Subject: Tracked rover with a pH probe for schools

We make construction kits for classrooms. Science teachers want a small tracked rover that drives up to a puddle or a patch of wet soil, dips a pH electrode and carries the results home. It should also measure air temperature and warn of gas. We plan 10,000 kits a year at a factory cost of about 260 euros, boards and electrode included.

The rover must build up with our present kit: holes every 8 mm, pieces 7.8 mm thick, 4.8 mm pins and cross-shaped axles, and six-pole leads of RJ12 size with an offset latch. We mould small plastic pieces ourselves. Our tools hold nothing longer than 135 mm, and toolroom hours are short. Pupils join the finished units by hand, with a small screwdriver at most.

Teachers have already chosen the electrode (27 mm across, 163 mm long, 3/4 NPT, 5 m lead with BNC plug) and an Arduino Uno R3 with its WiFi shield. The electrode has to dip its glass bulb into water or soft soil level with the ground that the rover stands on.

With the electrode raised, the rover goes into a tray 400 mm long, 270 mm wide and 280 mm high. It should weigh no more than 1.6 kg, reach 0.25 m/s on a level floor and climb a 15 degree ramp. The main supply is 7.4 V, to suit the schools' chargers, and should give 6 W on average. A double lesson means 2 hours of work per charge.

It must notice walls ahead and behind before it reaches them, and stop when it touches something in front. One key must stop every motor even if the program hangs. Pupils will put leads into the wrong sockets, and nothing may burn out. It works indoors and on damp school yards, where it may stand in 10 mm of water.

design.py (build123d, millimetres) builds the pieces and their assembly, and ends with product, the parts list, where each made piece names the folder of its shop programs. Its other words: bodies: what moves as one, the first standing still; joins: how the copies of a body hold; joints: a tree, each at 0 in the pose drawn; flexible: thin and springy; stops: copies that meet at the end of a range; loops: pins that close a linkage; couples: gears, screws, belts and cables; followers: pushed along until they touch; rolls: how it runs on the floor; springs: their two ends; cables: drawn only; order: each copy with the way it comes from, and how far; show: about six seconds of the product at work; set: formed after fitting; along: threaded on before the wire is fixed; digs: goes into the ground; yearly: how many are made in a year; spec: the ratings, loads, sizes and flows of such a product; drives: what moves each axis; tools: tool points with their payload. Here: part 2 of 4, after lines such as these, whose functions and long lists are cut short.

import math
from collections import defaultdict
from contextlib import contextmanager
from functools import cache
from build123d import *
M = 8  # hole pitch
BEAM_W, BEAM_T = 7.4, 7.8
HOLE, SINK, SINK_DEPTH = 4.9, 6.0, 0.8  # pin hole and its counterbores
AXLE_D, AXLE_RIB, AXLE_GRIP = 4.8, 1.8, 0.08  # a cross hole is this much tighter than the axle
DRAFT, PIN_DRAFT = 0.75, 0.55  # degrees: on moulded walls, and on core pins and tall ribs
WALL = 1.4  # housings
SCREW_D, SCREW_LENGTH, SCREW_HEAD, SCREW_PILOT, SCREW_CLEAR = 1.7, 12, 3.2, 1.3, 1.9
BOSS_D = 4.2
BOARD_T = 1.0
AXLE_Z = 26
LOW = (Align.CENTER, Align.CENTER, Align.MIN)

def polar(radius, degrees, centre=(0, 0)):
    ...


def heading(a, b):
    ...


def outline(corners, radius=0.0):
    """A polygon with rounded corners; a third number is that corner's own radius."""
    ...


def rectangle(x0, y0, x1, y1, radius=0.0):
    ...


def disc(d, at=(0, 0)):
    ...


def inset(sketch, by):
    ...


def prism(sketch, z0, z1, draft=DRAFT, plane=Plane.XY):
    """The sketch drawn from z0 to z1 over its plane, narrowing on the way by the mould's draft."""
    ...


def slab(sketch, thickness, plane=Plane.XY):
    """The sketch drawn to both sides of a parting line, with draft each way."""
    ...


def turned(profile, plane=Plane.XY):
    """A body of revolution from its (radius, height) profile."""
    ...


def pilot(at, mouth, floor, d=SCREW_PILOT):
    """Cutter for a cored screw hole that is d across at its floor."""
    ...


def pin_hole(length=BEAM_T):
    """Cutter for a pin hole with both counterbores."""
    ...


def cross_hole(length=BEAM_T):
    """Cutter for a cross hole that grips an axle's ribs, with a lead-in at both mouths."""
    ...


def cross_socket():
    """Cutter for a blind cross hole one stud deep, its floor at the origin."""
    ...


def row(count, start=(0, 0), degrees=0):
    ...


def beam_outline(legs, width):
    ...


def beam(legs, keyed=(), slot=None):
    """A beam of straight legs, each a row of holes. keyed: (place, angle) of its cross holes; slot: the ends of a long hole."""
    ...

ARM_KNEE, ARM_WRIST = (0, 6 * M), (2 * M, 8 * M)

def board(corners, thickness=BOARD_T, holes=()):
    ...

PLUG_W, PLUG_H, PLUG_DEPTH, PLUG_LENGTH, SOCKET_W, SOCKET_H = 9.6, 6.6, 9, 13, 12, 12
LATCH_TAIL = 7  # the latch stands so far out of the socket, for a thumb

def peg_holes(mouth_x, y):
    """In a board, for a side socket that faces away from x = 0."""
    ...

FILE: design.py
@cache
def make_plug():
    latch = [(2.2, 0.1 - PLUG_DEPTH), (2.2, 1.5 - PLUG_DEPTH), (3.2, -4), (3.2, LATCH_TAIL), (4.1, LATCH_TAIL), (4.1, -1.3), (4.6, -1.3), (4.4, -3), (3, 0.1 - PLUG_DEPTH)]
    with BuildPart() as part:
        add(prism(rectangle(-PLUG_W / 2, -PLUG_H / 2 - 1, PLUG_W / 2, PLUG_H / 2 - 1, 0.5), 0.1 - PLUG_DEPTH, PLUG_LENGTH - PLUG_DEPTH, 0))
        add(prism(outline(latch), -0.5, 3.5, 0, Plane.YZ))
    return part.part


# ---------------------------------------------------------------- sensors: z forward, y up, the origin over the middle hole of the lug
SENSOR_HALF, SENSOR_BACK, SENSOR_SPLIT, TOUCH_FRONT = 11, -10.5, 8, 31.5
SENSOR_SCREWS, SENSOR_SCREW_SEAT, SENSOR_SOCKET_Y = [(6.5, 6.5), (-6.5, 6.5)], 3.5, -3
PLUNGER_SPAN, PLUNGER_RIB, PLUNGER_TIP, PLUNGER_TRAVEL, PLUNGER_FLANGE = 16.4, 3.6, 35.5, 4, 1.4
TOUCH_BOARD = [(-9.3, -9.3), (9.3, -9.3), (9.3, 9.3), (-9.3, 9.3)]
SWITCH_BOX, BUTTON_D, BUTTON_TRAVEL, BUTTON_SPARE = 5, 2, 2.4, 0.4  # it closes after 0.8; the plunger's stop leaves the spare
SPRING_OUTER, SPRING_WIRE, SPRING_FREE, SPRING_COILS = 8.4, 0.5, 24, 8
SPRING_LENGTH = TOUCH_FRONT - WALL - PLUNGER_FLANGE - SENSOR_SPLIT - BOARD_T
EYE_SPAN, HEAD_BACK, HEAD_SPLIT, HEAD_STEP, HEAD_FRONT, HEAD_W = 34, 14, 20, 27, 34, 24
SONAR_BOARD_Z, TRANSDUCER_D, TRANSDUCER_H, RING_D, HEAD_SCREW, HEAD_SCREW_SEAT = 17, 16, 10, 18.4, (0, 7), 13
RING_FLAT = 9.7  # from an eye ring's axis to the flat on its flange, where its gate lies
SONAR_BOARD = [(-25, -6), (-21, -9.5), (21, -9.5), (25, -6), (25, 6), (21, 9.5), (-21, 9.5), (-25, 6)]
HEADER_XS, HEADER_Y, RECEPTACLE_H = [2 * (k - 1.5) for k in range(4)], 2.6, 4.5  # 2 mm header from a sonar's board to its socket's board
HEAD_TAB = [(-8, HEAD_SPLIT), (-4, HEAD_BACK + 2), (4, HEAD_BACK + 2), (8, HEAD_SPLIT)]


def sensor_section(less=0.0):
    return rectangle(less - SENSOR_HALF, less - SENSOR_HALF, SENSOR_HALF - less, SENSOR_HALF - less, 2.8 - less)


def sensor_fittings(wide, narrow, web_front):
    """The side panels, which taper from z = wide to z = narrow and lap on over the cap, and the three-hole lug on its web."""
    lug = Plane((0, -2 * M, -M), x_dir=(0, 0, 1), z_dir=(1, 0, 0))
    parts = [lug * beam([row(3)], keyed=[((M, 0), 0)]), slab(outline([(-12.6, -7), (-11.15, -7), (-11.15, SENSOR_SPLIT), (-10, SENSOR_SPLIT), *web_front, (-13.6, 10.2), (-12.6, 7)]), BEAM_T, Plane.YZ)]
    for way in (1, -1):
        parts.append(prism(rectangle(way * (SENSOR_HALF + 0.05), -7.5, way * (SENSOR_HALF + 1.4), 7.5), SENSOR_SPLIT, -6.5))
        parts.append(prism(rectangle(way * (SENSOR_HALF - 1), -7.6, way * (SENSOR_HALF + 1.5), 7.6), wide, narrow))
    return parts


def corner_boss(at, d, root, top):
    """A screw's boss that runs into the nearest corner of a sensor's case."""
    way = math.copysign(1, at[0])
    inner, outer = abs(at[0]) - d / 2, SENSOR_HALF
    boss = prism(outline([(way * inner, inner, abs(d) / 2), (way * outer, inner), (way * outer, outer), (way * inner, outer)]), root, top)
    return boss & prism(sensor_section(WALL - 0.3), top, root)


def cap_room():
    return prism(sensor_section(WALL), SENSOR_SPLIT, SENSOR_BACK + WALL)


@cache
def make_sensor_cap():
    with BuildPart() as part:
        add(prism(sensor_section(), SENSOR_SPLIT, SENSOR_BACK))
        fillet(part.faces().sort_by(Axis.Z)[0].edges(), 2)
        add(cap_room(), mode=Mode.SUBTRACT)
        for at in SENSOR_SCREWS:
            add(corner_boss(at, SCREW_HEAD + 2.9, SENSOR_BACK + 1.1, SENSOR_SPLIT))
            add(prism(disc(SCREW_HEAD + 0.65, at), SENSOR_BACK, SENSOR_SCREW_SEAT), mode=Mode.SUBTRACT)
            add(prism(disc(SCREW_CLEAR, at), SENSOR_SCREW_SEAT, SENSOR_SPLIT, 0), mode=Mode.SUBTRACT)
        for way in (1, -1):  # ribs back the touch sensor's board where the plunger's legs strike it
            for y in (0, -6.5):
                add(prism(rectangle(way * 7.2, y - WALL / 2, way * (SENSOR_HALF - WALL + 0.3), y + WALL / 2), SENSOR_BACK + 1.1, SENSOR_SPLIT, PIN_DRAFT))
        add(prism(rectangle(-5.3, SENSOR_SOCKET_Y - 4.8, 5.3, SENSOR_SOCKET_Y + 5.2, 0.5), SENSOR_BACK - 1, SENSOR_BACK + 2, 0), mode=Mode.SUBTRACT)
    return part.part


def plus(span, rib):
    with BuildSketch() as sketch:
        Rectangle(span, rib)
        Rectangle(rib, span)
    return sketch.sketch


def touch_room():
    return prism(sensor_section(WALL), SENSOR_SPLIT, TOUCH_FRONT - WALL)


@cache
def make_touch_body():
    with BuildPart() as part:
        add(prism(sensor_section(), SENSOR_SPLIT, TOUCH_FRONT))
        fillet(part.faces().sort_by(Axis.Z)[-1].edges(), 2)
        add(sensor_fittings(SENSOR_SPLIT, TOUCH_FRONT - 5, [(-10, 13.7)]))
        add(touch_room(), mode=Mode.SUBTRACT)
        add(prism(outline([(-2.6, TOUCH_FRONT), (0, TOUCH_FRONT - 7), (2.6, TOUCH_FRONT)]), 0.7 - SENSOR_HALF, -SENSOR_HALF, 0, Plane.XZ), mode=Mode.SUBTRACT)  # a notch over the plunger
        for at in SENSOR_SCREWS:
            add(prism(disc(BOSS_D + 0.2, at), TOUCH_FRONT - 1.1, SENSOR_SPLIT + BOARD_T))
            add(prism(rectangle(at[0] - 0.6, at[1], at[0] + 0.6, SENSOR_HALF - WALL + 0.1), TOUCH_FRONT - 1.1, SENSOR_SPLIT + BOARD_T + 1))
            add(pilot(at, SENSOR_SPLIT, SENSOR_SCREW_SEAT + SCREW_LENGTH + 1), mode=Mode.SUBTRACT)
        for at in SENSOR_SCREWS:  # these hold down the board's lower corners
            add(Rot(0, 0, 180) * corner_boss(at, -2, TOUCH_FRONT - 1.1, SENSOR_SPLIT + BOARD_T))
        add(prism(plus(PLUNGER_SPAN + 0.5, PLUNGER_RIB + 0.5) + disc(BEAM_W + 0.7), TOUCH_FRONT - WALL - 0.1, TOUCH_FRONT + 1, 0), mode=Mode.SUBTRACT)
    return part.part


@cache
def make_plunger():
    """A cross-shaped nose with an axle socket. Behind its flange a stem works the switch, and two legs guide it and stop on the board."""
    flange, reach, leg_end = TOUCH_FRONT - WALL, PLUNGER_SPAN / 2 + 0.6, SENSOR_SPLIT + BOARD_T + PLUNGER_TRAVEL
    stem_end = leg_end + SWITCH_BOX + BUTTON_SPARE
    with BuildPart() as part:
        add(prism(plus(PLUNGER_SPAN, PLUNGER_RIB), flange, PLUNGER_TIP))
        add(prism(disc(BEAM_W + 0.2), flange, PLUNGER_TIP))
        add(turned([(0, flange), (10, flange), (10, TOUCH_FRONT), (BEAM_W / 2, PLUNGER_TIP), (0, PLUNGER_TIP)]), mode=Mode.INTERSECT)
        add(prism(plus(2 * reach, PLUNGER_RIB + 3) + disc(SPRING_OUTER + 2), flange - PLUNGER_FLANGE, flange, 0))
        for way in (1, -1):
            add(prism(rectangle(way * (reach - WALL), -(PLUNGER_RIB + 3) / 2, way * reach, (PLUNGER_RIB + 3) / 2), flange - PLUNGER_FLANGE, leg_end, PIN_DRAFT))
        add(prism(disc(SPRING_OUTER - 2 * SPRING_WIRE - 0.3), flange - PLUNGER_FLANGE, PLUNGER_TIP - M - 1.2))
        add(prism(disc(3), PLUNGER_TIP - M - 1, stem_end))
        add(Pos(0, 0, PLUNGER_TIP - M) * cross_socket(), mode=Mode.SUBTRACT)
    return part.part


@cache
def make_touch_spring():
    with BuildPart() as part:
        Cylinder(SPRING_OUTER / 2, SPRING_LENGTH, align=LOW)
        Cylinder(SPRING_OUTER / 2 - SPRING_WIRE, SPRING_LENGTH, align=LOW, mode=Mode.SUBTRACT)
    return part.part


@cache
def make_touch_board():
    return board(TOUCH_BOARD, holes=[(*at, SCREW_CLEAR + 0.1) for at in SENSOR_SCREWS])


@cache
def make_touch_switch():
    with BuildPart() as part:
        Box(SWITCH_BOX, SWITCH_BOX, SWITCH_BOX, align=LOW)
        add(turned([(0, SWITCH_BOX), (BUTTON_D / 2 + 0.05, SWITCH_BOX), (BUTTON_D / 2 + 0.05, SWITCH_BOX - 1), (BUTTON_D - 0.35, SWITCH_BOX - 1), (BUTTON_D - 0.35, SWITCH_BOX - 2 - BUTTON_TRAVEL), (0, SWITCH_BOX - 2 - BUTTON_TRAVEL)]), mode=Mode.SUBTRACT)
    return part.part


@cache
def make_switch_button():
    with BuildPart() as part:
        add(prism(disc(2 * BUTTON_D - 0.8), SWITCH_BOX - 2, SWITCH_BOX - 1, 0))
        add(prism(disc(BUTTON_D), SWITCH_BOX - 1, SWITCH_BOX + BUTTON_TRAVEL, 0))
    return part.part


def head_outline(less=0.0):
    return beam_outline([[(-EYE_SPAN / 2, 0), (EYE_SPAN / 2, 0)]], HEAD_W - 2 * less)


def sonar_rooms():
    """The tray behind the face, and the neck."""
    return prism(head_outline(WALL), HEAD_SPLIT, HEAD_BACK + WALL), prism(sensor_section(WALL), SENSOR_SPLIT, HEAD_BACK)


def tab_notch():
    return outline([(x * 1.03, z - 0.1 * (z < HEAD_SPLIT)) for x, z in HEAD_TAB])


def header_outline(more=0.0):
    return rectangle(HEADER_XS[0] - 1 - more, HEADER_Y - 1 - more, HEADER_XS[-1] + 1 + more, HEADER_Y + 1 + more)


def sonar_header_pins(side):
    return [prism(Pos(x, HEADER_Y) * rectangle(-side / 2, -side / 2, side / 2, side / 2), SENSOR_SPLIT + BOARD_T + 1.5, SONAR_BOARD_Z - 1, 0) for x in HEADER_XS]


@cache
def make_sonar_header():
    with BuildPart() as part:
        add(prism(header_outline(), SONAR_BOARD_Z - 1.5, SONAR_BOARD_Z, 0))
        add(sonar_header_pins(0.5))
    return part.part


@cache
def make_sonar_receptacle():
    with BuildPart() as part:
        add(prism(header_outline(0.2), SENSOR_SPLIT + BOARD_T, SENSOR_SPLIT + BOARD_T + RECEPTACLE_H, 0))
        add(sonar_header_pins(0.46), mode=Mode.SUBTRACT)
    return part.part


@cache
def make_sonar_body():
    with BuildPart() as part:
        add(prism(head_outline(), HEAD_SPLIT, HEAD_BACK))
        fillet(part.faces().sort_by(Axis.Z)[0].edges(), 1.5)
        add(prism(sensor_section(-0.08), HEAD_BACK + 0.5, SENSOR_SPLIT))
        add(sensor_fittings(HEAD_BACK + 0.5, SENSOR_SPLIT, [(-10, HEAD_SPLIT), (-HEAD_W / 2 - 0.2, HEAD_SPLIT)]))
        add(sonar_rooms(), mode=Mode.SUBTRACT)
        add(prism(tab_notch(), -HEAD_W / 2 - 1, WALL + 0.3 - HEAD_W / 2, 0, Plane.XZ), mode=Mode.SUBTRACT)
        for at in SENSOR_SCREWS:
            add(corner_boss(at, BOSS_D + 0.2, HEAD_BACK + 0.5, SENSOR_SPLIT + BOARD_T))
            add(Rot(0, 0, 180) * corner_boss(at, -2, HEAD_BACK + 0.5, SENSOR_SPLIT + BOARD_T))  # the cap clamps the socket's board on these four
            add(prism(disc(BOSS_D, at), HEAD_BACK + 0.5, SONAR_BOARD_Z, 0))
            add(pilot(at, SENSOR_SPLIT, SENSOR_SCREW_SEAT + SCREW_LENGTH + 0.6), mode=Mode.SUBTRACT)
        for at in (HEAD_SCREW, (-EYE_SPAN / 2, -7.5), (EYE_SPAN / 2, -7.5)):
            add(prism(disc(3.6, at), HEAD_BACK + 0.5, SONAR_BOARD_Z, 0))
        add(prism(disc(BOSS_D, HEAD_SCREW), HEAD_BACK + 0.5, HEAD_SCREW_SEAT, 0))
        add(prism(disc(SCREW_CLEAR, HEAD_SCREW), HEAD_SCREW_SEAT, SONAR_BOARD_Z, 0), mode=Mode.SUBTRACT)
        add(prism(header_outline(0.25), HEAD_BACK - 1, SONAR_BOARD_Z, 0), mode=Mode.SUBTRACT)
    return part.part


EYES = [(-EYE_SPAN / 2, 0), (EYE_SPAN / 2, 0)]


@cache
def face_room():
    with BuildPart() as room:
        add(prism(head_outline(WALL), HEAD_SPLIT, HEAD_STEP - WALL))
        for at in EYES:
            add(prism(disc(HEAD_W - 2 * WALL - 0.4, at), HEAD_STEP - WALL, HEAD_FRONT - WALL))
    return room.part


@cache
def make_sonar_face():
    with BuildPart() as part:
        for at in EYES:
            add(prism(disc(HEAD_W - 0.4, at), HEAD_STEP, HEAD_FRONT))
        fillet(part.faces().group_by(Axis.Z)[-1].edges(), 1.2)
        add(prism(head_outline(), HEAD_SPLIT, HEAD_STEP))
        add(prism(rectangle(-8, -6, 8, 6), HEAD_STEP, HEAD_STEP + 2, 20))
        add(face_room(), mode=Mode.SUBTRACT)
        add(prism(outline(HEAD_TAB), -HEAD_W, 0, 0, Plane.XZ) & prism(rectangle(-10, HEAD_W / 2 - WALL, 10, HEAD_W / 2), HEAD_SPLIT, HEAD_BACK))
        add(prism(disc(BOSS_D + 0.2, HEAD_SCREW), HEAD_STEP - 1, SONAR_BOARD_Z + BOARD_T))
        add(pilot(HEAD_SCREW, SONAR_BOARD_Z, HEAD_SCREW_SEAT + SCREW_LENGTH + 1), mode=Mode.SUBTRACT)
        for at in EYES:
            add(prism(disc(RING_D + 0.2, at), HEAD_FRONT - 2, HEAD_FRONT + 1, 0), mode=Mode.SUBTRACT)
    return part.part


@cache
def make_eye_ring():
    """A red funnel with a grille, trapped between the face and its transducer."""
    seat, r = SONAR_BOARD_Z + BOARD_T + TRANSDUCER_H + 0.05, RING_D / 2
    shoulder = HEAD_FRONT - WALL - 0.05
    with BuildPart() as part:
        add(turned([(5.6, seat), (r - 1.4, seat), (r - 0.3, shoulder - 1.2), (r + 0.9, shoulder - 1.2), (r + 0.9, shoulder), (r, shoulder), (r, HEAD_FRONT - 0.1), (r - 1, HEAD_FRONT - 0.1), (r - 1.6, shoulder - 0.8), (6.6, seat + 1.4), (5.6, seat + 1.2)]))
        split(bisect_by=Plane.YZ.offset(RING_FLAT), keep=Keep.BOTTOM)
        with BuildSketch(Plane.XY.offset(seat)):
            Circle(3.6)
            Circle(2.4, mode=Mode.SUBTRACT)
            with PolarLocations(4.6, 6):
                Rectangle(3, 1.1)
        extrude(amount=1.2)
    return part.part


@cache
def make_sonar_board():
    return board(SONAR_BOARD, holes=[(*HEAD_SCREW, SCREW_CLEAR + 0.1)])


@cache
def make_transducer():
    with BuildPart() as part:
        Cylinder(TRANSDUCER_D / 2, TRANSDUCER_H, align=LOW)
        add(prism(disc(TRANSDUCER_D - 4), TRANSDUCER_H - 1, TRANSDUCER_H, 0), mode=Mode.SUBTRACT)
    return part.part


@cache
def make_screw():
    with BuildPart() as part:
        add(turned([(0, -SCREW_LENGTH), (0.15, -SCREW_LENGTH), (SCREW_D / 2, 1.4 - SCREW_LENGTH), (SCREW_D / 2, 0), (SCREW_HEAD / 2, 0), (SCREW_HEAD / 2, 0.8), (1.1, 1.4), (0, 1.4)]))
        add(prism(plus(1.7, 0.4), 0.6, 1.4, 0), mode=Mode.SUBTRACT)
    return part.part


@cache
def make_gear_pin(d, length):
    # the knurl on its lower end, 0.2 over the diameter, is drawn smooth
    with BuildPart() as part:
        Cylinder(d / 2, length, align=LOW)
        chamfer(part.edges().filter_by(GeomType.CIRCLE), 0.2)
    return part.part


# ---------------------------------------------------------------- brick: x rearward from its middle, z over the axles
BRICK_X = 12 * M
BRICK_L, BRICK_W, BRICK_FLOOR, BRICK_KNEE, BRICK_TOP, BRICK_WALL, BORDER = 110, 64, 9, 21, 48, 1.6, 3.2
LID_TOP = BRICK_TOP + BRICK_WALL
SIDE_FIELD, SIDE_FACE, SIDE_BOSS = (30.2, 31.6), 35.9, 28.9  # distances from the middle
SIDE_HOLES = [(way * x, z) for way in (1, -1) for x, z in ((32, 28), (32, 36), (32, 44), (24, 44), (16, 44))]
FEET, FOOT_BOTTOM = [(x, y) for x in (-24, 24) for y in (-32, 32)], 4.1
BAY = (72, 38, 21)  # length, width, top
MAIN_BOARD_Z, MAIN_BOARD_T = 25, 1.6
BOARD_HALF, BOARD_TAB = (52.6, 27.2), (-9, 24, 34.1)  # a tab takes the card's and the USB socket out to the right side: from x, to x, its edge
MAIN_BOARD = [(-BOARD_HALF[0], -BOARD_HALF[1]), (BOARD_HALF[0], -BOARD_HALF[1]), BOARD_HALF, (BOARD_TAB[1], BOARD_HALF[1], 1), BOARD_TAB[1:], BOARD_TAB[::2], (BOARD_TAB[0], BOARD_HALF[1], 1), (-BOARD_HALF[0], BOARD_HALF[1])]
BRICK_SCREWS, BRICK_SCREW_SEAT = [(x, y) for x in (-30, 30) for y in (-23.4, 23.4)], 21.5
PORT_PITCH, PORT_FACE, PORT_Z = 13.6, 52.9, MAIN_BOARD_Z + MAIN_BOARD_T + SOCKET_H / 2
PORTS = [PORT_PITCH * (k - 1.5) for k in range(4)]
KEY_CENTRE, KEY_STEP, BACK_KEY, KEY_PEGS = (-20, 0), 10, (-3, 18), [(-34, -14), (-34, 14), (-6, -14)]
KEYS = [KEY_CENTRE, *[polar(KEY_STEP, a, KEY_CENTRE) for a in (0, 90, 180, 270)], BACK_KEY]
KEY_SWITCH_H, KEY_GAP = 5, 0.5
DISPLAY = (28, 38, 54, 2.6)  # middle, length, width, thickness
BEZEL_PEGS, NOSE_PEGS, LID_PEG = [(x, y) for x in (7, 49) for y in (-24, 24)], [(-46, -20), (-46, 20)], 2.4
STAKE_D, STAKE_H = 3.6, 0.7  # the head that a hot tool forms on each peg
SPEAKER_AT, SPEAKER_D, SPEAKER_T = (0, 33), 20, 4
SPEAKER_PADS, PACK_PADS, DISPLAY_LEAD, USB_X = [(-1.5, -22), (1.5, -22)], [(20, -3), (20, 3)], (12, 0), 17  # on the main board
STATUS_LIGHT, LIGHT_PIPE = (-39, 0), (3, 22)  # diameter, length
# the pack's two finger latches: each bends 1.5 % and lets go at about 5 N on its tip
LATCH_T, LATCH_W, LATCH_ROOT, LATCH_ROOM, LATCH_BARB, PACK_PLAY = 1.2, 10, 19.5, 2, 0.6, 0.4
# two spring contacts under the board press on the pack's terminals with about 1.6 N each
CONTACT_T, CONTACT_W, CONTACT_REACH, CONTACT_PRESS, TERMINAL = 0.3, 3.6, 9, 0.4, (7, 4.6, 0.5)
PACK_TOP = BAY[2] - 0.1


def brick_profile(less=0.0, top=60.0, lean=0.0):
    """The side view, drawn in by less."""
    x, run, knee = BRICK_L / 2 - less, BRICK_KNEE - BRICK_FLOOR, BRICK_KNEE + less * (math.sqrt(2) - 1)
    half = [(x, top), (x - lean, knee), (BRICK_L / 2 - run - less * (math.sqrt(2) - 1), BRICK_FLOOR + less)]
    return outline(half + [(-a, b) for a, b in half[::-1]])


def across_brick(sketch, half=40.0):
    return prism(sketch, -half, half, 0, Plane.XZ)


def tub(less):
    with BuildPart() as solid:
        add(prism(rectangle(less - BRICK_L / 2, less - BRICK_W / 2 - 0.3, BRICK_L / 2 - less, BRICK_W / 2 + 0.3 - less, 1), LID_TOP, 0, PIN_DRAFT))
        add(across_brick(outline([(way * (BRICK_L / 2 - less * math.sqrt(2) + x), z) for way, x, z in ((1, 30, BRICK_KNEE + 30), (1, BRICK_FLOOR + less - BRICK_KNEE, BRICK_FLOOR + less), (-1, BRICK_FLOOR + less - BRICK_KNEE, BRICK_FLOOR + less), (-1, 30, BRICK_KNEE + 30))])), mode=Mode.INTERSECT)
    return solid.part


def bay(more=0.0):
    length, width, top = BAY
    return prism(rectangle(-length / 2 - more, -width / 2 - more, length / 2 + more, width / 2 + more, 2 + more), BRICK_FLOOR, top + more)


def latch_slots():
    """Cutters for the slots in the bay's ends; the pack's barbs catch on the floor's edge there"""
    return [prism(rectangle(way * (BAY[0] / 2 - 1), -LATCH_W / 2 - 0.5, way * (BAY[0] / 2 + 3), LATCH_W / 2 + 0.5), BAY[2] + 2, BRICK_FLOOR + BRICK_WALL) for way in (1, -1)]


@cache
def make_brick_base():
    lean = (LID_TOP - BRICK_KNEE) * math.tan(math.radians(PIN_DRAFT))
    with BuildPart() as part:
        add(tub(0))
        add(tub(BRICK_WALL), mode=Mode.SUBTRACT)
        add(across_brick(brick_profile(BORDER, LID_TOP, lean)) - Box(200, 2 * SIDE_BOSS, 200, mode=Mode.PRIVATE), mode=Mode.SUBTRACT)
        for x in (1, -1):
            for y in (1, -1):  # ribs behind the side panels' tongues
                add(prism(rectangle(x * 50.4, y * 27.2, x * 54, y * 28.8), BRICK_KNEE - 2, BRICK_TOP, PIN_DRAFT) & tub(0.5))
        add(bay(BRICK_WALL))
        for at in BRICK_SCREWS:
            add(prism(disc(SCREW_HEAD + 3.4, at), BRICK_FLOOR + 1, MAIN_BOARD_Z))
            add(prism(disc(SCREW_HEAD + 0.65, at), BRICK_FLOOR, BRICK_SCREW_SEAT), mode=Mode.SUBTRACT)
            add(prism(disc(SCREW_CLEAR, at), BRICK_SCREW_SEAT, MAIN_BOARD_Z, 0), mode=Mode.SUBTRACT)
        add(bay(), mode=Mode.SUBTRACT)
        for x, y in FEET:
            add(prism(beam_outline([[(x - 2, y), (x + 2, y)]], BEAM_T), BRICK_FLOOR + BORDER, FOOT_BOTTOM))
            add(Pos(x, y, FOOT_BOTTOM + BEAM_T / 2) * pin_hole(), mode=Mode.SUBTRACT)
            add(prism(disc(SINK, (x, y)), BRICK_FLOOR + 2.5, BRICK_FLOOR + BORDER + 1, 0), mode=Mode.SUBTRACT)
        with Locations(*[(way * BRICK_L / 2, y, PORT_Z + 0.1) for way in (1, -1) for y in PORTS]):
            Box(5, 10.6, 10, mode=Mode.SUBTRACT)
        add(latch_slots(), mode=Mode.SUBTRACT)
        with Locations((PACK_PADS[0][0] + CONTACT_REACH - 2, 0, BAY[2] + 1)):  # the contacts pass here
            Box(9, 11.6, 4, mode=Mode.SUBTRACT)
        seams = [rectangle(way * 41, 0, way * 41.4, BRICK_FLOOR + BORDER + 1) + rectangle(way * 50, BRICK_KNEE + 2, way * BRICK_L, BRICK_KNEE + 2.4) for way in (1, -1)]
        for seam in seams:  # across the border of each side
            add((across_brick(seam) - tub(0.2)) - Box(200, 2 * SIDE_FIELD[0], 200, mode=Mode.PRIVATE), mode=Mode.SUBTRACT)
    return part.part


def side_plate():
    half = [(38, BRICK_TOP), (38, 25), (33.5, 20.5), (29, 20.5), (29, BRICK_FLOOR + BORDER + 0.2), (12, BRICK_FLOOR + BORDER + 0.2), (12, 20.5)]
    return outline(half + [(-x, y) for x, y in half[::-1]], 0.6)


def side_room():
    return prism(inset(side_plate(), BRICK_WALL), SIDE_FIELD[0], SIDE_FACE - BRICK_WALL)


@cache
def brick_side():
    """x along the brick, y up, z outward."""
    inner, outer = SIDE_FIELD
    with BuildPart() as part:
        add(prism(brick_profile(BORDER + 0.2, BRICK_TOP, 0.3), inner, outer, 0))
        for way in (1, -1):
            add(prism(rectangle(way * 48, BRICK_KNEE + 3, way * 52.8, BRICK_TOP), SIDE_BOSS, inner, 0))
        add(prism(side_plate(), outer, SIDE_FACE))
        add(side_room(), mode=Mode.SUBTRACT)
        for way in (1, -1):
            add(prism(beam_outline([[(way * 32, 28), (way * 32, 44)], [(way * 32, 44), (way * 16, 44)]], BEAM_W), SIDE_FACE - 1, SIDE_BOSS))
        with Locations(*[(*at, SIDE_FACE - BEAM_T / 2) for at in SIDE_HOLES]):
            add(pin_hole(), mode=Mode.SUBTRACT)
    return part.part


@cache
def make_speaker_side():
    x, y = SPEAKER_AT
    with BuildPart() as part:
        add(brick_side())
        add(prism(disc(SPEAKER_D + 2.4, SPEAKER_AT), SIDE_FACE - 1, SIDE_FACE - BRICK_WALL - 2.8, 0))
        add(prism(disc(SPEAKER_D + 0.2, SPEAKER_AT), SIDE_BOSS, SIDE_FACE - BRICK_WALL, 0), mode=Mode.SUBTRACT)
        with BuildSketch(Plane.XY.offset(SIDE_FACE)):
            for k, (length, shift) in enumerate([(8, 0), (14, 0), (5.5, 5.7), (5, 6.8), (5, 7), (5, 6.8), (5.5, 5.7), (14, 0), (8, 0)]):
                with Locations(*{(x + way * shift, y + 2.1 * (k - 4)) for way in (1, -1)}):
                    Rectangle(length, 0.7)
        extrude(amount=-BRICK_WALL, mode=Mode.SUBTRACT)
    return part.part


@cache
def make_card_side():
    # the right side has the slots for a microSD card, which stands 2 mm out of its scoop, and for a mini-B USB plug
    with BuildPart() as part:
        add(brick_side())
        with Locations((0, MAIN_BOARD_Z - 1, SIDE_FACE)):
            Box(12.5, 2.2, 2 * BRICK_WALL + 0.2, mode=Mode.SUBTRACT)
        add(prism(rectangle(-8, MAIN_BOARD_Z - 3.8, 8, MAIN_BOARD_Z + 4, 2.5), SIDE_FACE, SIDE_FACE - 0.6, 30), mode=Mode.SUBTRACT)
        with Locations((-USB_X, MAIN_BOARD_Z + MAIN_BOARD_T + 2, SIDE_FACE)):
            Box(8.6, 4.8, 2 * BRICK_WALL + 0.2, mode=Mode.SUBTRACT)
    return part.part


def key_caps(more=0.0):
    x, y = KEY_CENTRE
    with BuildSketch() as sketch:
        add(outline([(x + 14.5 + more, y - 4), (x + 14.5 + more, y + 4), (x + 5, y + 12 + more), (x - 5, y + 12 + more), (x - 14.5 - more, y + 4), (x - 14.5 - more, y - 4), (x - 5, y - 12 - more), (x + 5, y - 12 - more)], 1))
        add(beam_outline([[(x, y - 14), (x, y + 14)]], 10 + 2 * more))
        add(rectangle(BACK_KEY[0] - 3.5 - more, BACK_KEY[1] - 7 - more, BACK_KEY[0] + 3.5 + more, BACK_KEY[1] + 7 + more, 1))
    return sketch.sketch


@cache
def make_brick_lid():
    x, y = BRICK_L / 2 - BRICK_WALL - 0.2, BRICK_W / 2 - BRICK_WALL
    with BuildPart() as part:
        add(prism(rectangle(-x, -y, x, y, 1) + rectangle(BORDER + 0.3 - BRICK_L / 2, -SIDE_FIELD[1], BRICK_L / 2 - BORDER - 0.3, SIDE_FIELD[1]), BRICK_TOP + 0.05, LID_TOP, 0))
        for at in BRICK_SCREWS:
            add(prism(disc(BOSS_D + 0.6, at), BRICK_TOP + 0.05, MAIN_BOARD_Z + MAIN_BOARD_T))
            add(pilot(at, MAIN_BOARD_Z, BRICK_SCREW_SEAT + SCREW_LENGTH + 1), mode=Mode.SUBTRACT)
        for way in (1, -1):
            add(prism(rectangle(-11, way * (SIDE_FIELD[0] - 1.3), 11, way * (SIDE_FIELD[0] - 0.1)), BRICK_TOP + 0.05, BRICK_TOP - 2.5, 0))
        for at in KEY_PEGS:
            add(prism(disc(LID_PEG, at), BRICK_TOP + 0.05, BRICK_TOP - 2.5, 0))
        with BuildSketch(Plane.XY.offset(BRICK_TOP)):
            add(key_caps(0.3))
            with Locations(*BEZEL_PEGS, *NOSE_PEGS):
                Circle(LID_PEG / 2 + 0.08)
            with Locations(STATUS_LIGHT):
                Circle((LIGHT_PIPE[0] - 0.06) / 2)
            with Locations(DISPLAY_LEAD):  # for the display's flat lead
                Rectangle(3, 18)
        extrude(amount=3, mode=Mode.SUBTRACT)
    return part.part


@cache
def make_keypad():
    """Six keys on one soft web; a ribbed stem under each reaches to its switch on the main board."""
    x, y = KEY_CENTRE
    with BuildPart() as part:
        add(prism(rectangle(-37, -20, 2, 20, 2) + rectangle(-8, 10, 2, 26.5, 2), BRICK_TOP - 1.2, BRICK_TOP, 0))
        add(prism(key_caps(), BRICK_TOP, LID_TOP + 1.2, 0))
        with BuildSketch(Plane.XY.offset(BRICK_TOP)):
            with Locations((x, y)):
                Rectangle(10, 10)
                Rectangle(8, 8, mode=Mode.SUBTRACT)
            with Locations((x, y)), PolarLocations(12, 4, start_angle=45):
                Rectangle(11, 1)
        extrude(amount=3, mode=Mode.SUBTRACT)
        for at in KEYS:
            add(prism(Pos(*at) * plus(6, 1.6), BRICK_TOP - 1.2, MAIN_BOARD_Z + MAIN_BOARD_T + KEY_SWITCH_H + KEY_GAP, PIN_DRAFT))
        for at in KEY_PEGS:
            add(prism(disc(LID_PEG - 0.08, at), BRICK_TOP - 2, BRICK_TOP + 0.1, 0), mode=Mode.SUBTRACT)
    return part.part


@cache
def lid_peg(staked):
    """Through the lid: with its head, or as moulded."""
    under = BRICK_TOP + 0.05
    d, length = (STAKE_D, STAKE_H) if staked else (LID_PEG, STAKE_H * (STAKE_D / LID_PEG) ** 2)
    return prism(disc(LID_PEG), under, LID_TOP + 0.5, 0) + prism(disc(d), under, under - length, 0)


def bezel_room():
    x, length, width, thickness = DISPLAY
    return prism(rectangle(x - length / 2 - 0.2, -width / 2 - 0.2, x + length / 2 + 0.2, width / 2 + 0.2), LID_TOP, LID_TOP + thickness + 0.1, 0)


@cache
def make_bezel(staked=True):
    x, length, width, thickness = DISPLAY
    with BuildPart() as part:
        add(prism(rectangle(4, -BRICK_W / 2, BRICK_L / 2, BRICK_W / 2, 2), LID_TOP, LID_TOP + thickness + 1.4, 20))
        add(bezel_room(), mode=Mode.SUBTRACT)
        add(prism(rectangle(x - 15, -24, x + 15, 24, 2), LID_TOP + 5, LID_TOP + thickness, 10), mode=Mode.SUBTRACT)
        with Locations(*BEZEL_PEGS):
            add(lid_peg(staked))
    return part.part

@cache
def make_nose_strip(staked=True):
    with BuildPart() as part:
        add(prism(rectangle(-BRICK_L / 2, -BRICK_W / 2, -41, BRICK_W / 2, 2), LID_TOP, LID_TOP + 1.4, 20))
        with Locations(*NOSE_PEGS):
            add(lid_peg(staked))
    return part.part


@cache
def make_display():
    with BuildPart() as part:
        Box(*DISPLAY[1:], align=LOW)
    return part.part


@cache
def make_speaker():
    with BuildPart() as part:
        add(turned([(0, 0), (5, 0), (5, 1.2), (SPEAKER_D / 2, 1.6), (SPEAKER_D / 2, SPEAKER_T), (SPEAKER_D / 2 - 1, SPEAKER_T), (3, SPEAKER_T - 1.2), (0, SPEAKER_T - 0.8)]))
    return part.part


@cache
def make_main_board():
    pegs = [hole for way in (1, -1) for y in PORTS for hole in peg_holes(way * PORT_FACE, y)]
    return board(MAIN_BOARD, MAIN_BOARD_T, [(*at, SCREW_CLEAR + 0.1) for at in BRICK_SCREWS] + pegs)


@cache
def make_light_pipe():
    d, length = LIGHT_PIPE
    with BuildPart() as part:
        add(turned([(0, -length), (d / 2 - 0.2, -length), (d / 2 - 0.1, -2), (d / 2, -1.6), (d / 2, 0), (d / 2 + 0.3, 0), (d / 2, 0.5), (0, 0.5)]))
    return part.part


@cache
def make_pack_contact():
    """Its foot is soldered under the board, at the origin; it is drawn as bent, a little into the terminal that it presses on."""
    low = PACK_TOP - CONTACT_PRESS - MAIN_BOARD_Z
    top = [(-1.2, 0), (1.2, 0), (CONTACT_REACH, low + CONTACT_T), (CONTACT_REACH + 1.6, low + CONTACT_T + 1)]
    with BuildPart() as part:
        add(prism(outline(top + [(x, z - CONTACT_T) for x, z in top[::-1]]), -CONTACT_W / 2, CONTACT_W / 2, 0, Plane.XZ))
    return part.part


@cache
def make_pack_terminal():
    with BuildPart() as part:
        Box(*TERMINAL, align=(Align.CENTER, Align.CENTER, Align.MAX))
    return part.part


@cache
def make_pack():
    length, width, _ = BAY
    end, ledge, bottom = length / 2 - PACK_PLAY, BRICK_FLOOR + BRICK_WALL + 0.02, FOOT_BOTTOM + 0.1
    barb = length / 2 + LATCH_BARB
    with BuildPart() as part:
        add(prism(rectangle(-54, -31.5, 47, 31.5, 3), bottom, BRICK_FLOOR + 4, 0))
        add(across_brick(brick_profile(-0.1)), mode=Mode.SUBTRACT)
        with Locations(*[(*at, BRICK_FLOOR) for at in FEET]):
            Box(12.4, 8.4, 12, mode=Mode.SUBTRACT)
        add(prism(rectangle(-end, PACK_PLAY - width / 2, end, width / 2 - PACK_PLAY, 2), BRICK_FLOOR - 1, PACK_TOP, 0))
        for way in (1, -1):  # each latch hangs from the top of the block, and its tip stands free in a notch for a finger
            add(prism(rectangle(way * (end - LATCH_T - LATCH_ROOM), -LATCH_W / 2 - 0.8, way * (end + 1), LATCH_W / 2 + 0.8), bottom, LATCH_ROOT, 0), mode=Mode.SUBTRACT)
            add(prism(rectangle(way * end, -7, way * 45, 7, 1), bottom, BRICK_FLOOR + 4, 0), mode=Mode.SUBTRACT)
            latch = [(end - LATCH_T, LATCH_ROOT), (end - LATCH_T, bottom), (end, bottom), (end, ledge), (barb, ledge), (barb, ledge + 0.4), (end, ledge + 2.6), (end, LATCH_ROOT)]
            add(prism(outline([(way * x, z) for x, z in latch]), -LATCH_W / 2, LATCH_W / 2, 0, Plane.XZ))
        with Locations(*[(x + CONTACT_REACH, y, PACK_TOP) for x, y in PACK_PADS]):
            add(make_pack_terminal(), mode=Mode.SUBTRACT)
        add(prism(disc(5.7, (0, BRICK_FLOOR - 0.4)), -54, -47, 0, Plane.YZ), mode=Mode.SUBTRACT)  # its charging socket
    return part.part


# ---------------------------------------------------------------- deck: x and y as in the rover
FRAME_H = 124  # the deck's frames, over the axles
RISER_T, DECK_T = 4, 3
RISER_H = FRAME_H + BEAM_T / 2
DECK_TOP = RISER_H + RISER_T + DECK_T
DECK = (38, -44, 152, 44)
DECK_PINS = [(x, y) for x in (8 * M, 15 * M) for y in (-3 * M, 3 * M)]
UNO_CORNER, UNO_L, UNO_W, PCB_T, SPACER_H = (41.5, 41), 68.6, 53.3, 1.6, 4
UNO_HOLES = [(66.04, 7.62), (66.04, 35.56), (13.97, 2.54)]  # Arduino Uno R3
UNO_SCREWS = [(UNO_CORNER[0] + y, UNO_CORNER[1] - x) for x, y in UNO_HOLES]
M3_CLEAR, M3_NUT, M4_NUT = 3.2, (3, 5.5, 2.4), (4, 7, 3.2)  # a nut: thread, flats, height
GRID, HEADER_H, STACK = 2.54, 8.5, 15.5
HEADERS = [(27.94, 2.54, 8), (50.8, 2.54, 6), (18.8, 50.8, 10), (45.72, 50.8, 8)]  # first pin, row, pins
SHIELD_JUMPERS = {"IOREF": (0, 1), "3V3": (0, 3), "5V": (0, 4), "GND": (0, 5), "GND3": (0, 6), "A0": (1, 0), "A2": (1, 2), "A4": (1, 4), "A5": (1, 5), "GND2": (2, 3), "D9": (2, 8)}
JACK_AT, JACK_D = (7.7, 6.3), 5.5
BREADBOARD, BREADBOARD_H = (97.5, -43, 152.5, 39), 9.5
BREADBOARD_ROWS, BREADBOARD_GUTTER, BREADBOARD_RAILS = 30, 3 * GRID, 42


def tie_point(column, row):
    """A contact of the breadboard. Columns a to e and f to j of a row are each one strip; the rails run along all rows, at the front and the rear."""
    x0, y0, x1, y1 = BREADBOARD
    across = {name: way * (BREADBOARD_GUTTER / 2 + GRID * k) for way, names in ((-1, "edcba"), (1, "fghij")) for k, name in enumerate(names)}
    across |= {f"{end} {sign}": (way * BREADBOARD_RAILS + side * GRID) / 2 for end, way in (("front", -1), ("rear", 1)) for sign, side in (("-", -1), ("+", 1))}
    return (x0 + x1) / 2 + across[column], (y0 + y1) / 2 + GRID * (row - (BREADBOARD_ROWS + 1) / 2)


BREADBOARD_JUMPERS = {name: tie_point(*at) for name, at in {
    "5V": ("front +", 26), "GND": ("front -", 28), "GND2": ("front -", 30), "3V3": ("a", 30), "A5": ("a", 28), "A2": ("a", 22), "A4": ("h", 29),
    "TMP plus": ("g", 13), "TMP out": ("g", 14), "TMP minus": ("f", 15), "TMP link": ("b", 22), "minus link": ("front -", 14),
    "gas plus": ("rear +", 19), "gas minus": ("rear -", 20), "gas out": ("j", 21)}.items()}
BREADBOARD_LINKS = [(colour, tie_point(*a), tie_point(*b)) for colour, a, b in (("red", ("front +", 17), ("rear +", 17)), ("black", ("front -", 18), ("rear -", 18)), ("blue", ("g", 21), ("g", 29)))]
THERMOMETER_LEGS = [tie_point("i", k) for k in (13, 14, 15)]  # supply, output, ground
SOUNDER_LEGS = [tie_point("e", k) for k in (28, 30)]  # in the rows of A5 and 3.3 V
PH_AT, PH_BOARD, TAPE_T, BNC_H, BNC_D = (123, -52), (30, 42), 2, 8, 9.6


@cache
def make_deck():
    with BuildPart() as part:
        extrude(rectangle(*DECK, 2), DECK_T)
        with Locations(*DECK_PINS):
            Hole(HOLE / 2)
        with Locations(*UNO_SCREWS):
            Hole(M3_CLEAR / 2)
    return part.part


@cache
def make_riser():
    """The lower layer, with an ear under each corner of the deck."""
    x0, _, x1, y = DECK
    half = [(x0 + 1, y), (52, y), (52, 33), (130, 33), (130, y), (x1 - 5, y)]
    with BuildPart() as part:
        extrude(outline(half + [(a, -b) for a, b in half[::-1]], 1), RISER_T)
        extrude(rectangle(56, -15, 136, 15, 4), RISER_T, mode=Mode.SUBTRACT)  # a window that saves weight
        with BuildSketch():
            with Locations(*DECK_PINS):
                Circle(SINK / 2)
            with Locations(*UNO_SCREWS):  # traps for the nuts
                RegularPolygon(M3_NUT[1] / 2 + 0.15, 6, major_radius=False)
        extrude(amount=RISER_T, mode=Mode.SUBTRACT)
    return part.part


@cache
def make_damper():
    """A rubber block with two cross holes."""
    with BuildPart() as part:
        with Locations((0, 0), (M, 0)):
            add(slab(disc(BEAM_T), BEAM_T))
        add(slab(rectangle(0, -2.6, M, 2.6), BEAM_T))
        with Locations((0, 0), (M, 0)):
            add(cross_hole(), mode=Mode.SUBTRACT)
    return part.part


def blocks(*boxes):
    """Boxes, each from (x0, y0, z0) to (x1, y1, z1)."""
    return [Solid.make_box(x1 - x0, y1 - y0, z1 - z0, Plane((x0, y0, z0))) for x0, y0, z0, x1, y1, z1 in boxes]


def uno_outline(tail=0.0):
    return outline([(-tail, 0), (66, 0), (66, 2.5), (UNO_L, 5), (UNO_L, 38), (66, 40.5), (66, UNO_W), (-tail, UNO_W)], 0.6)


def headers():
    """Socket strips on a board's top face, each with its row of contacts."""
    with BuildPart() as strips:
        add(blocks(*[(x - GRID / 2, y - GRID / 2, PCB_T, x + GRID * (n - 0.5), y + GRID / 2, PCB_T + HEADER_H) for x, y, n in HEADERS]))
        add(header_pins(PCB_T + HEADER_H - 2.6, PCB_T + HEADER_H, 0.6), mode=Mode.SUBTRACT)
    return strips.part


def header_pins(z0, z1, side):
    return blocks(*[(x + GRID * k - side / 2, y - side / 2, z0, x + GRID * k + side / 2, y + side / 2, z1) for x, y, n in HEADERS for k in range(n)])


@cache
def make_uno():
    with BuildPart() as part:
        extrude(uno_outline(), PCB_T)
        with Locations(*UNO_HOLES):
            Cylinder(1.6, 4 * PCB_T, mode=Mode.SUBTRACT)
    return part.part


@cache
def make_uno_parts():
    """Headers, barrel jack, controller and programming header."""
    with BuildPart() as part:
        add(headers())
        add(blocks((-1.8, 3.3, PCB_T, 11, 12.2, 12.4), (28.5, 12, PCB_T, 63, 22, 5), (29, 13.6, 5, 62.5, 20.4, 8.6), (62.4, 24.2, PCB_T, 67.4, 31.8, 4.1)))
        add(prism(disc(JACK_D - 0.04, JACK_AT), -2, 8, 0, Plane.YZ), mode=Mode.SUBTRACT)
    return part.part


@cache
def make_uno_usb():
    with BuildPart() as part:
        add(blocks((-6.3, 32.2, PCB_T, 9.5, 44.2, 12.4)))
        add(blocks((-6.3, 34, 3.4, 2, 42.4, 10.8)), mode=Mode.SUBTRACT)
    return part.part


@cache
def make_shield():
    with BuildPart() as part:
        extrude(uno_outline(5), PCB_T)
    return part.part


@cache
def make_shield_parts():
    with BuildPart() as part:
        add(headers())
        add(blocks((28, 16, PCB_T, 44, 32, 3), (50, 34, PCB_T, 60, 44, 2.8), (30, 37, PCB_T, 37, 43, 2.6), (58, 25, PCB_T, 64, 31, 3.6), (-2, 42, PCB_T, 4, 48, 4.6), (62.4, 24.2, -8.5, 67.4, 31.8, 0)))
    return part.part


@cache
def make_shield_contacts():
    """Its stacking pins, the cage for a card, and a row of angled pins."""
    with BuildPart() as part:
        add(header_pins(PCB_T + HEADER_H - 2.5 - STACK, 0, 0.64))
        add(blocks((49, 7, PCB_T, 64, 22, 3.4), *[(2, 24 + GRID * k, PCB_T, 12, 24.7 + GRID * k, 3) for k in range(6)]))
    return part.part


@cache
def make_radio():
    with BuildPart() as part:
        add(blocks((-2, 6, PCB_T, 12, 21, 3.4)))
    return part.part


@cache
def make_spacer():
    with BuildPart() as part:
        Cylinder(2.8, SPACER_H, align=LOW)
        Cylinder(1.6, SPACER_H, align=LOW, mode=Mode.SUBTRACT)
    return part.part


def pan_screw(d, length, head, height, tip):
    with BuildPart() as part:
        add(turned([(0, -length), (tip[0] / 2, -length), (d / 2, tip[1] - length), (d / 2, 0), (head / 2, 0), (head / 2, 0.5 * height), (0.3 * head, height), (0, height)]))
        add(prism(plus(0.5 * head, 0.12 * head), 0.4 * height, height, 0), mode=Mode.SUBTRACT)
    return part.part


@cache
def make_mast_screw():
    return pan_screw(4, 16, 8, 3.1, (3.1, 0.5))


@cache
def make_board_screw(length):
    return pan_screw(3, length, 5.6, 2.4, (2.3, 0.4))


@cache
def make_nut(d, flats, height):
    with BuildPart() as part:
        with BuildSketch():
            RegularPolygon(flats / 2, 6, major_radius=False)
            Circle(d / 2, mode=Mode.SUBTRACT)
        extrude(amount=height)
    return part.part


@cache
def make_breadboard():
    x0, y0, x1, y1 = BREADBOARD
    x, y = (x0 + x1) / 2, (y0 + y1) / 2
    with BuildPart() as part:
        extrude(rectangle(*BREADBOARD, 1), BREADBOARD_H)
        with BuildSketch(Plane.XY.offset(BREADBOARD_H)):
            with Locations((x, y)):
                Rectangle(2.6, y1 - y0)
                with GridLocations(BREADBOARD_GUTTER + 4 * GRID, GRID, 2, BREADBOARD_ROWS):
                    Rectangle(11, 0.9)
                with GridLocations(BREADBOARD_RAILS, 1, 2, 1), GridLocations(GRID, 1, 2, 1):
                    Rectangle(0.9, 75)
        extrude(amount=-0.4, mode=Mode.SUBTRACT)
        used = [*BREADBOARD_JUMPERS.values(), *THERMOMETER_LEGS, *SOUNDER_LEGS, *[at for _, *ends in BREADBOARD_LINKS for at in ends]]  # the other contacts are drawn as grooves
        add(blocks(*[(a - 0.3, b - 0.3, BREADBOARD_H - 4, a + 0.3, b + 0.3, BREADBOARD_H) for a, b in used]), mode=Mode.SUBTRACT)
        with Locations(*DECK_PINS[2:]):  # its foam backing is cut away over the deck's pins
            Cylinder(3.5, 2.6, mode=Mode.SUBTRACT)
    return part.part


JUMPER_H = 10


@cache
def make_jumper_end():
    with BuildPart() as part:
        add(blocks((-1.2, -1.2, 0, 1.2, 1.2, JUMPER_H), (-0.32, -0.32, -2.5, 0.32, 0.32, 0)))
    return part.part


@cache
def make_thermometer():
    with BuildPart() as part:
        add(prism(disc(5.2) & rectangle(-3, -1.2, 3, 3), 7, 12, 0))
        for k in (-1, 0, 1):
            add(prism(outline([(GRID * k - 0.32, -3), (GRID * k + 0.32, -3), (GRID * k + 0.32, 1), (1.3 * k + 0.32, 7), (1.3 * k - 0.32, 7), (GRID * k - 0.32, 1)]), -0.32, 0.32, 0, Plane.XZ))
    return part.part


@cache
def make_sounder():
    """Its two legs stand two contacts apart."""
    with BuildPart() as part:
        Cylinder(6.1, 6.5, align=LOW)
        add(prism(disc(2), 5.5, 6.5, 0), mode=Mode.SUBTRACT)
        add(blocks(*[(-0.32, y - 0.32, -3, 0.32, y + 0.32, 0) for y in (-GRID, GRID)]))
    return part.part


@cache
def make_dc_plug():
    with BuildPart() as part:
        add(turned([(0, -9), (JACK_D / 2, -9), (JACK_D / 2, 0), (4.6, 0), (4.6, 18), (3.6, 22), *[(r, 22 + 2 * k + z) for k in range(5) for r, z in ((2.8, 0.1), (2.8, 0.9), (3.4, 1), (3.4, 2))], (0, 32)]))
    return part.part


# the pH amplifier: the origin in the middle of its socket's edge, y across the deck
@cache
def make_ph_board():
    with BuildPart() as part:
        extrude(rectangle(-PH_BOARD[0] / 2, 0, PH_BOARD[0] / 2, PH_BOARD[1] - 2, 2), PCB_T)
        add(blocks((-13, 16, PCB_T, -9, 20, 3), (-13, 27, PCB_T, -8, 33, 3.2), (5, 17, PCB_T, 12, 20, 5)))
    return part.part


@cache
def make_ph_sockets():
    """The white body of the BNC socket, and the socket of the three-core lead."""
    with BuildPart() as part:
        add(blocks((-7.5, -3, PCB_T, 7.5, 12, 15), (-8, 20, PCB_T, 4, 28, 8.5)))
        add(turned([(0, 2), (6.2, 2), (6.2, 12), (BNC_D / 2, 12), (BNC_D / 2, 22), (0, 22)], Plane.XZ.shift_origin((0, 0, BNC_H))))
        add(blocks(*[(x, 20, 3, x + 0.8, 21, 7) for x in (-5.5, -3.2, -0.9, 1.4)]), mode=Mode.SUBTRACT)
    return part.part


@cache
def make_trimmer():
    with BuildPart() as part:
        add(blocks((-13.5, 1, PCB_T, -8.3, 11, 12)))
        add(prism(disc(2.2, (-10, 3)), 12, 13.4, 0))
    return part.part


@cache
def make_tape():
    with BuildPart() as part:
        add(blocks((-13, 11, -TAPE_T, 13, 36, 0)))
    return part.part


@cache
def make_bnc_plug():
    with BuildPart() as part:
        add(turned([(BNC_D / 2 - 0.02, 0), (7.2, 0, 0.5), (7.2, 3), (6.6, 3.4), (6.6, 8), (7.2, 8.4), (7.2, 14, 0.8), (5.8, 14), (5.8, 16), (6.2, 16.4), (6.2, 18), (5.6, 18.4), (5.6, 30), (5, 31), (5, 34, 1), (2.6, 36), (0, 36), (0, 10), (BNC_D / 2 - 0.02, 10)]))
    return part.part


BLOCK_BATTERY, BATTERY_CORNER, BATTERY_AT = (48.5, 26.5, 17.5), 2.5, (-5, 1.5)  # 6LR61


@cache
def make_block_battery():
    length, width, height = BLOCK_BATTERY
    with BuildPart() as part:
        extrude(Plane.YZ * rectangle(-width / 2, 0, width / 2, height, BATTERY_CORNER), length - 3)
        for y in (-6.35, 6.35):
            add(prism(disc(6, (y, height / 2)), length - 3, length, 0, Plane.YZ))
    return part.part


@cache
def make_battery_clip():
    length, width, height = BLOCK_BATTERY
    with BuildPart() as part:
        add(prism(rectangle(-width / 2, 1.5, width / 2, height - 1.5, 3), length - 2.8, length + 3, 0, Plane.YZ))
        for y in (-6.35, 6.35):
            add(prism(disc(5.96, (y, height / 2)), length - 3, length, 0, Plane.YZ), mode=Mode.SUBTRACT)
    return part.part


# ---------------------------------------------------------------- mast: x between the lower screws, y up the mast, z rearward
MAST_FOOT = ((-3 * M, 156), (-M, 148))  # y and height of the lower screws
MAST_SPAN, MAST_RISE, BRACKET_T, GAS_HOLES = math.dist(*MAST_FOOT), 28, 4, 19
GAS_CAN_Y = MAST_RISE + 16


@cache
def make_mast_bracket():
    with BuildPart() as part:
        add(prism(rectangle(-13.5, -4.6, 13.5, MAST_RISE + 4.5, 3), 0, BRACKET_T))
        add(prism(rectangle(-5, 5, 5, MAST_RISE - 4.5, 1), BRACKET_T, 0), mode=Mode.SUBTRACT)
        for x in (-9.2, 9.2):
            add(prism(rectangle(x - 2.2, 6, x + 2.2, MAST_RISE - 5.5, 1), 0, BRACKET_T - 1.6), mode=Mode.SUBTRACT)
        for way in (1, -1):
            add(prism(disc(4.4, (way * MAST_SPAN / 2, 0)), BRACKET_T, 0), mode=Mode.SUBTRACT)
            add(prism(disc(3.4, (way * GAS_HOLES / 2, MAST_RISE)), BRACKET_T, 0), mode=Mode.SUBTRACT)
    return part.part


@cache
def make_gas_board():
    with BuildPart() as part:
        extrude(rectangle(-13.5, MAST_RISE - 5, 13.5, MAST_RISE + 34, 1.5), PCB_T)
        with Locations((0, MAST_RISE + 15)), GridLocations(GAS_HOLES, 30, 2, 2):
            Cylinder(1.6, 4 * PCB_T, mode=Mode.SUBTRACT)
    return part.part


@cache
def make_gas_can():
    with BuildPart() as part:
        add(Pos(0, GAS_CAN_Y, PCB_T) * turned([(0, 0), (9.4, 0), (9.4, 5), (8.6, 5.4), (8.6, 8), (8, 8.2), (7.6, 16, 3), (0, 16)]))
        with Locations(*[polar(4.8, a + side, (0, GAS_CAN_Y)) for a in (-45, 0, 45) for side in (0, 180)]):
            add(turned([(0, -2.4), (0.4, -2.4), (1.1, 0), (0, 0)]))
    return part.part


@cache
def make_gas_socket():
    with BuildPart() as part:
        add(blocks((-5, MAST_RISE + 27, PCB_T, 5, MAST_RISE + 36, 7)))
    return part.part


# ---------------------------------------------------------------- electrode and lashings, in the arm's frame: x rearward, z up from the hub
ARM_HUB, ARM_LEAN = (-7 * M, 11 * M), 3  # it stands this far ahead of upright
ARM_TOUCH, ARM_DIP = 98, 108  # so much further, the guard meets the ground that the tracks stand on, and the bulb is 3 mm down in soft soil or a puddle
PROBE_D, PROBE_TIP, PROBE_LENGTH, GUARD_D, GUARD_LENGTH, PROBE_RING, PROBE_THREAD = 27, -98, 163, 22, 27, (48, 51), 20
NPT_PITCH = 1.814  # 3/4 NPT, 14 to the inch, drawn as rings
CRADLE_Z, ROD_Z = ARM_WRIST[1], ARM_WRIST[1] + M
PROBE_Z = CRADLE_Z + BEAM_W / 2 + math.sqrt((PROBE_D / 2) ** 2 - (M - BEAM_T / 2) ** 2)
BAND_T, BAND_W = 1.1, 1.4


def ridges(z0, z1):
    count = int((z1 - z0) / NPT_PITCH)
    return [(r, z0 + NPT_PITCH * (k + f)) for k in range(count) for r, f in ((12.1, 0.05), (13.3, 0.5), (12.1, 0.95))]


@cache
def make_probe():
    """z from the tip toward the lead."""
    r, tail = PROBE_D / 2, PROBE_LENGTH - PROBE_THREAD
    with BuildPart() as part:
        add(turned([(8.4, 0), (GUARD_D / 2 - 0.6, 0), (GUARD_D / 2, 2), (GUARD_D / 2, GUARD_LENGTH), *ridges(GUARD_LENGTH, PROBE_RING[0]), (11.8, PROBE_RING[0]), (11.8, PROBE_RING[1]), (r, PROBE_RING[1]), (r, tail),
                    *ridges(tail, PROBE_LENGTH), (12, PROBE_LENGTH), (3.6, PROBE_LENGTH), (2.8, PROBE_LENGTH + 6), (0, PROBE_LENGTH + 6), (0, 125), (3, 125), (3, 17), (8.4, 17)]))
        for turn in (-8, 82):  # slots of the guard
            add(Rot(0, 0, turn) * prism(beam_outline([[(0, -5), (0, 11)]], 9), -r, r, 0, Plane.XZ), mode=Mode.SUBTRACT)
    return part.part


@cache
def make_probe_ring():
    with BuildPart() as part:
        add(turned([(11.8, PROBE_RING[0]), (PROBE_D / 2 + 0.3, PROBE_RING[0], 1.1), (PROBE_D / 2 + 0.3, PROBE_RING[1], 1.1), (11.8, PROBE_RING[1])]))
    return part.part


@cache
def make_probe_bulb():
    with BuildPart() as part:
        with Locations((0, 0, 9)):
            Sphere(5.5)
        add(prism(disc(6), 12, 124, 0))
    return part.part


def taut(rounds, more):
    """The outline of a cord drawn tight round circles (x, y, radius), given anticlockwise."""
    touch = []
    for (ax, ay, ar), (bx, by, br) in zip(rounds, rounds[1:] + rounds[:1]):
        out = heading((ax, ay), (bx, by)) - math.degrees(math.acos((ar - br) / math.dist((ax, ay), (bx, by))))
        touch.append((out, polar(ar + more, out, (ax, ay)), polar(br + more, out, (bx, by))))
    edges = []
    for (x, y, r), (before, _, arrive), (after, leave, reach) in zip(rounds, touch[-1:] + touch, touch):
        edges += [Edge.make_three_point_arc(arrive, polar(r + more, before + (after - before) % 360 / 2, (x, y)), leave), Edge.make_line(leave, reach)]
    return Face(Wire(edges))


def lashing(rounds, top_x, bottom_x):
    """A band round the electrode and the cradle, slanting from bottom_x to top_x."""
    top, bottom = PROBE_Z + PROBE_D / 2 + 2, CRADLE_Z - BEAM_W / 2 - 2
    with BuildPart() as part:
        add(prism(Sketch([taut(rounds, BAND_T)]) - taut(rounds, 0), -30, 60, 0, Plane.YZ))
        add(prism(outline([(bottom_x - BAND_W / 2, bottom), (bottom_x + BAND_W / 2, bottom), (top_x + BAND_W / 2, top), (top_x - BAND_W / 2, top)]), -30, 30, 0, Plane.XZ), mode=Mode.INTERSECT)
    return part.part


def round_cradle(half_width, rods):
    """What a band passes over: the electrode, the side rods if it lies outside them, and the beams' lower edges."""
    side = [(half_width - 0.2, CRADLE_Z - BEAM_W / 2 + 0.2, 0.3)] + [(half_width - 0.2, CRADLE_Z + BEAM_W / 2 - 0.2, 0.3)] * (half_width > 2 * M) + [(2 * M, ROD_Z, AXLE_D / 2)] * rods
    return [*side, (0, PROBE_Z, PROBE_D / 2), *[(-y, z, r) for y, z, r in side[::-1]]]


INNER, OUTER = M + BEAM_T / 2, 2 * M + BEAM_T / 2
LASHINGS = {"Nose band": (INNER, False, -6.5, -10.3), "Front band": (INNER, False, -3.5, -8.6), "Front tie": (INNER, True, 8, 5), "Middle tie": (OUTER, True, 19.5, 20.7),
            "Red band": (OUTER, True, 24, 22.3), "Middle band": (OUTER, True, 29, 24), "Rear band": (OUTER, True, 36, 25.6)}


@cache
def make_lashing(name):
    half_width, rods, top_x, bottom_x = LASHINGS[name]
    with BuildPart() as part:
        add(lashing(round_cradle(half_width, rods), top_x, bottom_x))
        if "tie" in name:  # its twisted ends
            add(prism(disc(1.5, (0, PROBE_Z + PROBE_D / 2 + 0.8)), top_x, top_x - 5, 0, Plane.YZ))
    return part.part


def loop(rounds, width=BAND_W):
    with BuildPart() as part:
        extrude(Sketch([taut(rounds, BAND_T)]) - taut(rounds, 0), width / 2, both=True)
    return part.part


@cache
def make_bush_band():
    return loop([(0, 0, 3.4), (2 * M, 0, 3.4)], 0.9)


COAX, HANK_STRANDS = 3.8, 8  # the electrode's lead
HANK_R = COAX / 2 / math.sin(math.pi / HANK_STRANDS)


@cache
def make_hank_band():
    """Wound three times round a hank of lead."""
    r = HANK_R + COAX / 2
    with BuildPart() as part:
        add(turned([(r, -2.4), *[(r + out, 1.6 * k + z) for k in (-1, 0, 1) for out, z in ((0.7, -0.78), (BAND_T, -0.5), (BAND_T, 0.5), (0.7, 0.78))], (r, 2.4)]))
    return part.part


@cache
def make_battery_band():
    # across the block battery and the two axles that it lies on
    _, width, height = BLOCK_BATTERY
    side = lambda s: [(s * M - BATTERY_AT[1], -BEAM_T / 2, AXLE_D / 2), *[(s * (width / 2 - BATTERY_CORNER), z, BATTERY_CORNER) for z in (BATTERY_CORNER, height - BATTERY_CORNER)]]
    return loop(side(1) + side(-1)[::-1], 6)

# ================================================================ the rover, in the order in which it is built
FORE, AFT, LEFT, RIGHT, UP, DOWN = (Vector(v) for v in ((-1, 0, 0), (1, 0, 0), (0, -1, 0), (0, 1, 0), (0, 0, 1), (0, 0, -1)))
SERVO_Y, INNER_RAIL_Y, OUTER_RAIL_Y, UPRIGHT_X = 7 * M, 9 * M, 100, 16 * M
TOUCH_X, TOUCH_H, TOUCH_YS = -6 * M, 3 * M, (-7 * M, 5 * M)
SIDES = {"left": -1, "right": 1}

places, bodies = defaultdict(list), defaultdict(list)
joins, joints, couples, springs, followers, stops = [], [], [], [], [], []
benches = [[]]  # the order of assembly, and of the groups that are being built aside
bodies["chassis"] = []


def spot(x, y, h):
    """A point of the rover; h is its height over the axles."""
    return Vector(x, y, AXLE_Z + h)


def lay(at, z, x=None):
    """A piece's place: its origin, and the ways that its z and x point."""
    return Location(Plane(at, x_dir=x or (AFT if abs(z.X) < 0.9 else RIGHT), z_dir=z))


def lay_flat(at, x, y):
    return lay(at, x.cross(y), x)


def slant(degrees):
    """A direction in the side view: 0 is rearward, 90 is up."""
    return Vector(math.cos(math.radians(degrees)), 0, math.sin(math.radians(degrees)))


def listed(v):
    return [round(c, 4) for c in v]


def way_in(way, travel):
    if isinstance(way, dict):
        return way
    return {"path": [listed(move) for move in way]} if isinstance(way, list) else {"from": listed(way), "travel": travel} if way else {}


def copy_of(piece, place, body="chassis", **held):
    places[piece].append(place)
    name = f"{piece}-{len(places[piece])}"
    bodies[body].append(name)
    joins.extend([name, other, how] for how, others in held.items() for other in ([others] if isinstance(others, str) else others))
    return name


def step(names, way=None, travel=30):
    benches[-1].append({"put": names, **way_in(way, travel)})
    return names


def put(piece, place, way=None, travel=30, body="chassis", **held):
    """One copy goes in from the given way, and is joined as named."""
    return step([copy_of(piece, place, body, **held)], way, travel)[0]


def pins(piece, into, way, collars, long_end=None, body="chassis"):
    """Pins snap into one piece, up to their collars."""
    return step([copy_of(piece, lay(at, long_end or way), body, snap=into) for at in collars], way, 18)


@contextmanager
def aside(group, way=None, travel=60):
    """What is put in here is built on the bench, and goes in as one."""
    benches.append([])
    yield
    steps = benches.pop()
    benches[-1].append({"group": group, "steps": steps})
    step([f"@{group}"], way, travel)


def hinge(name, at, axis, on="chassis", **more):
    joints.append({"name": name, "type": "hinge", "on": on, "moves": name, "at": listed(at), "axis": listed(axis), **more})


def axes(place):
    plane = Plane(place)
    return plane.x_dir, plane.y_dir, plane.z_dir


def point(place, *at):
    return (place * Pos(*at)).position
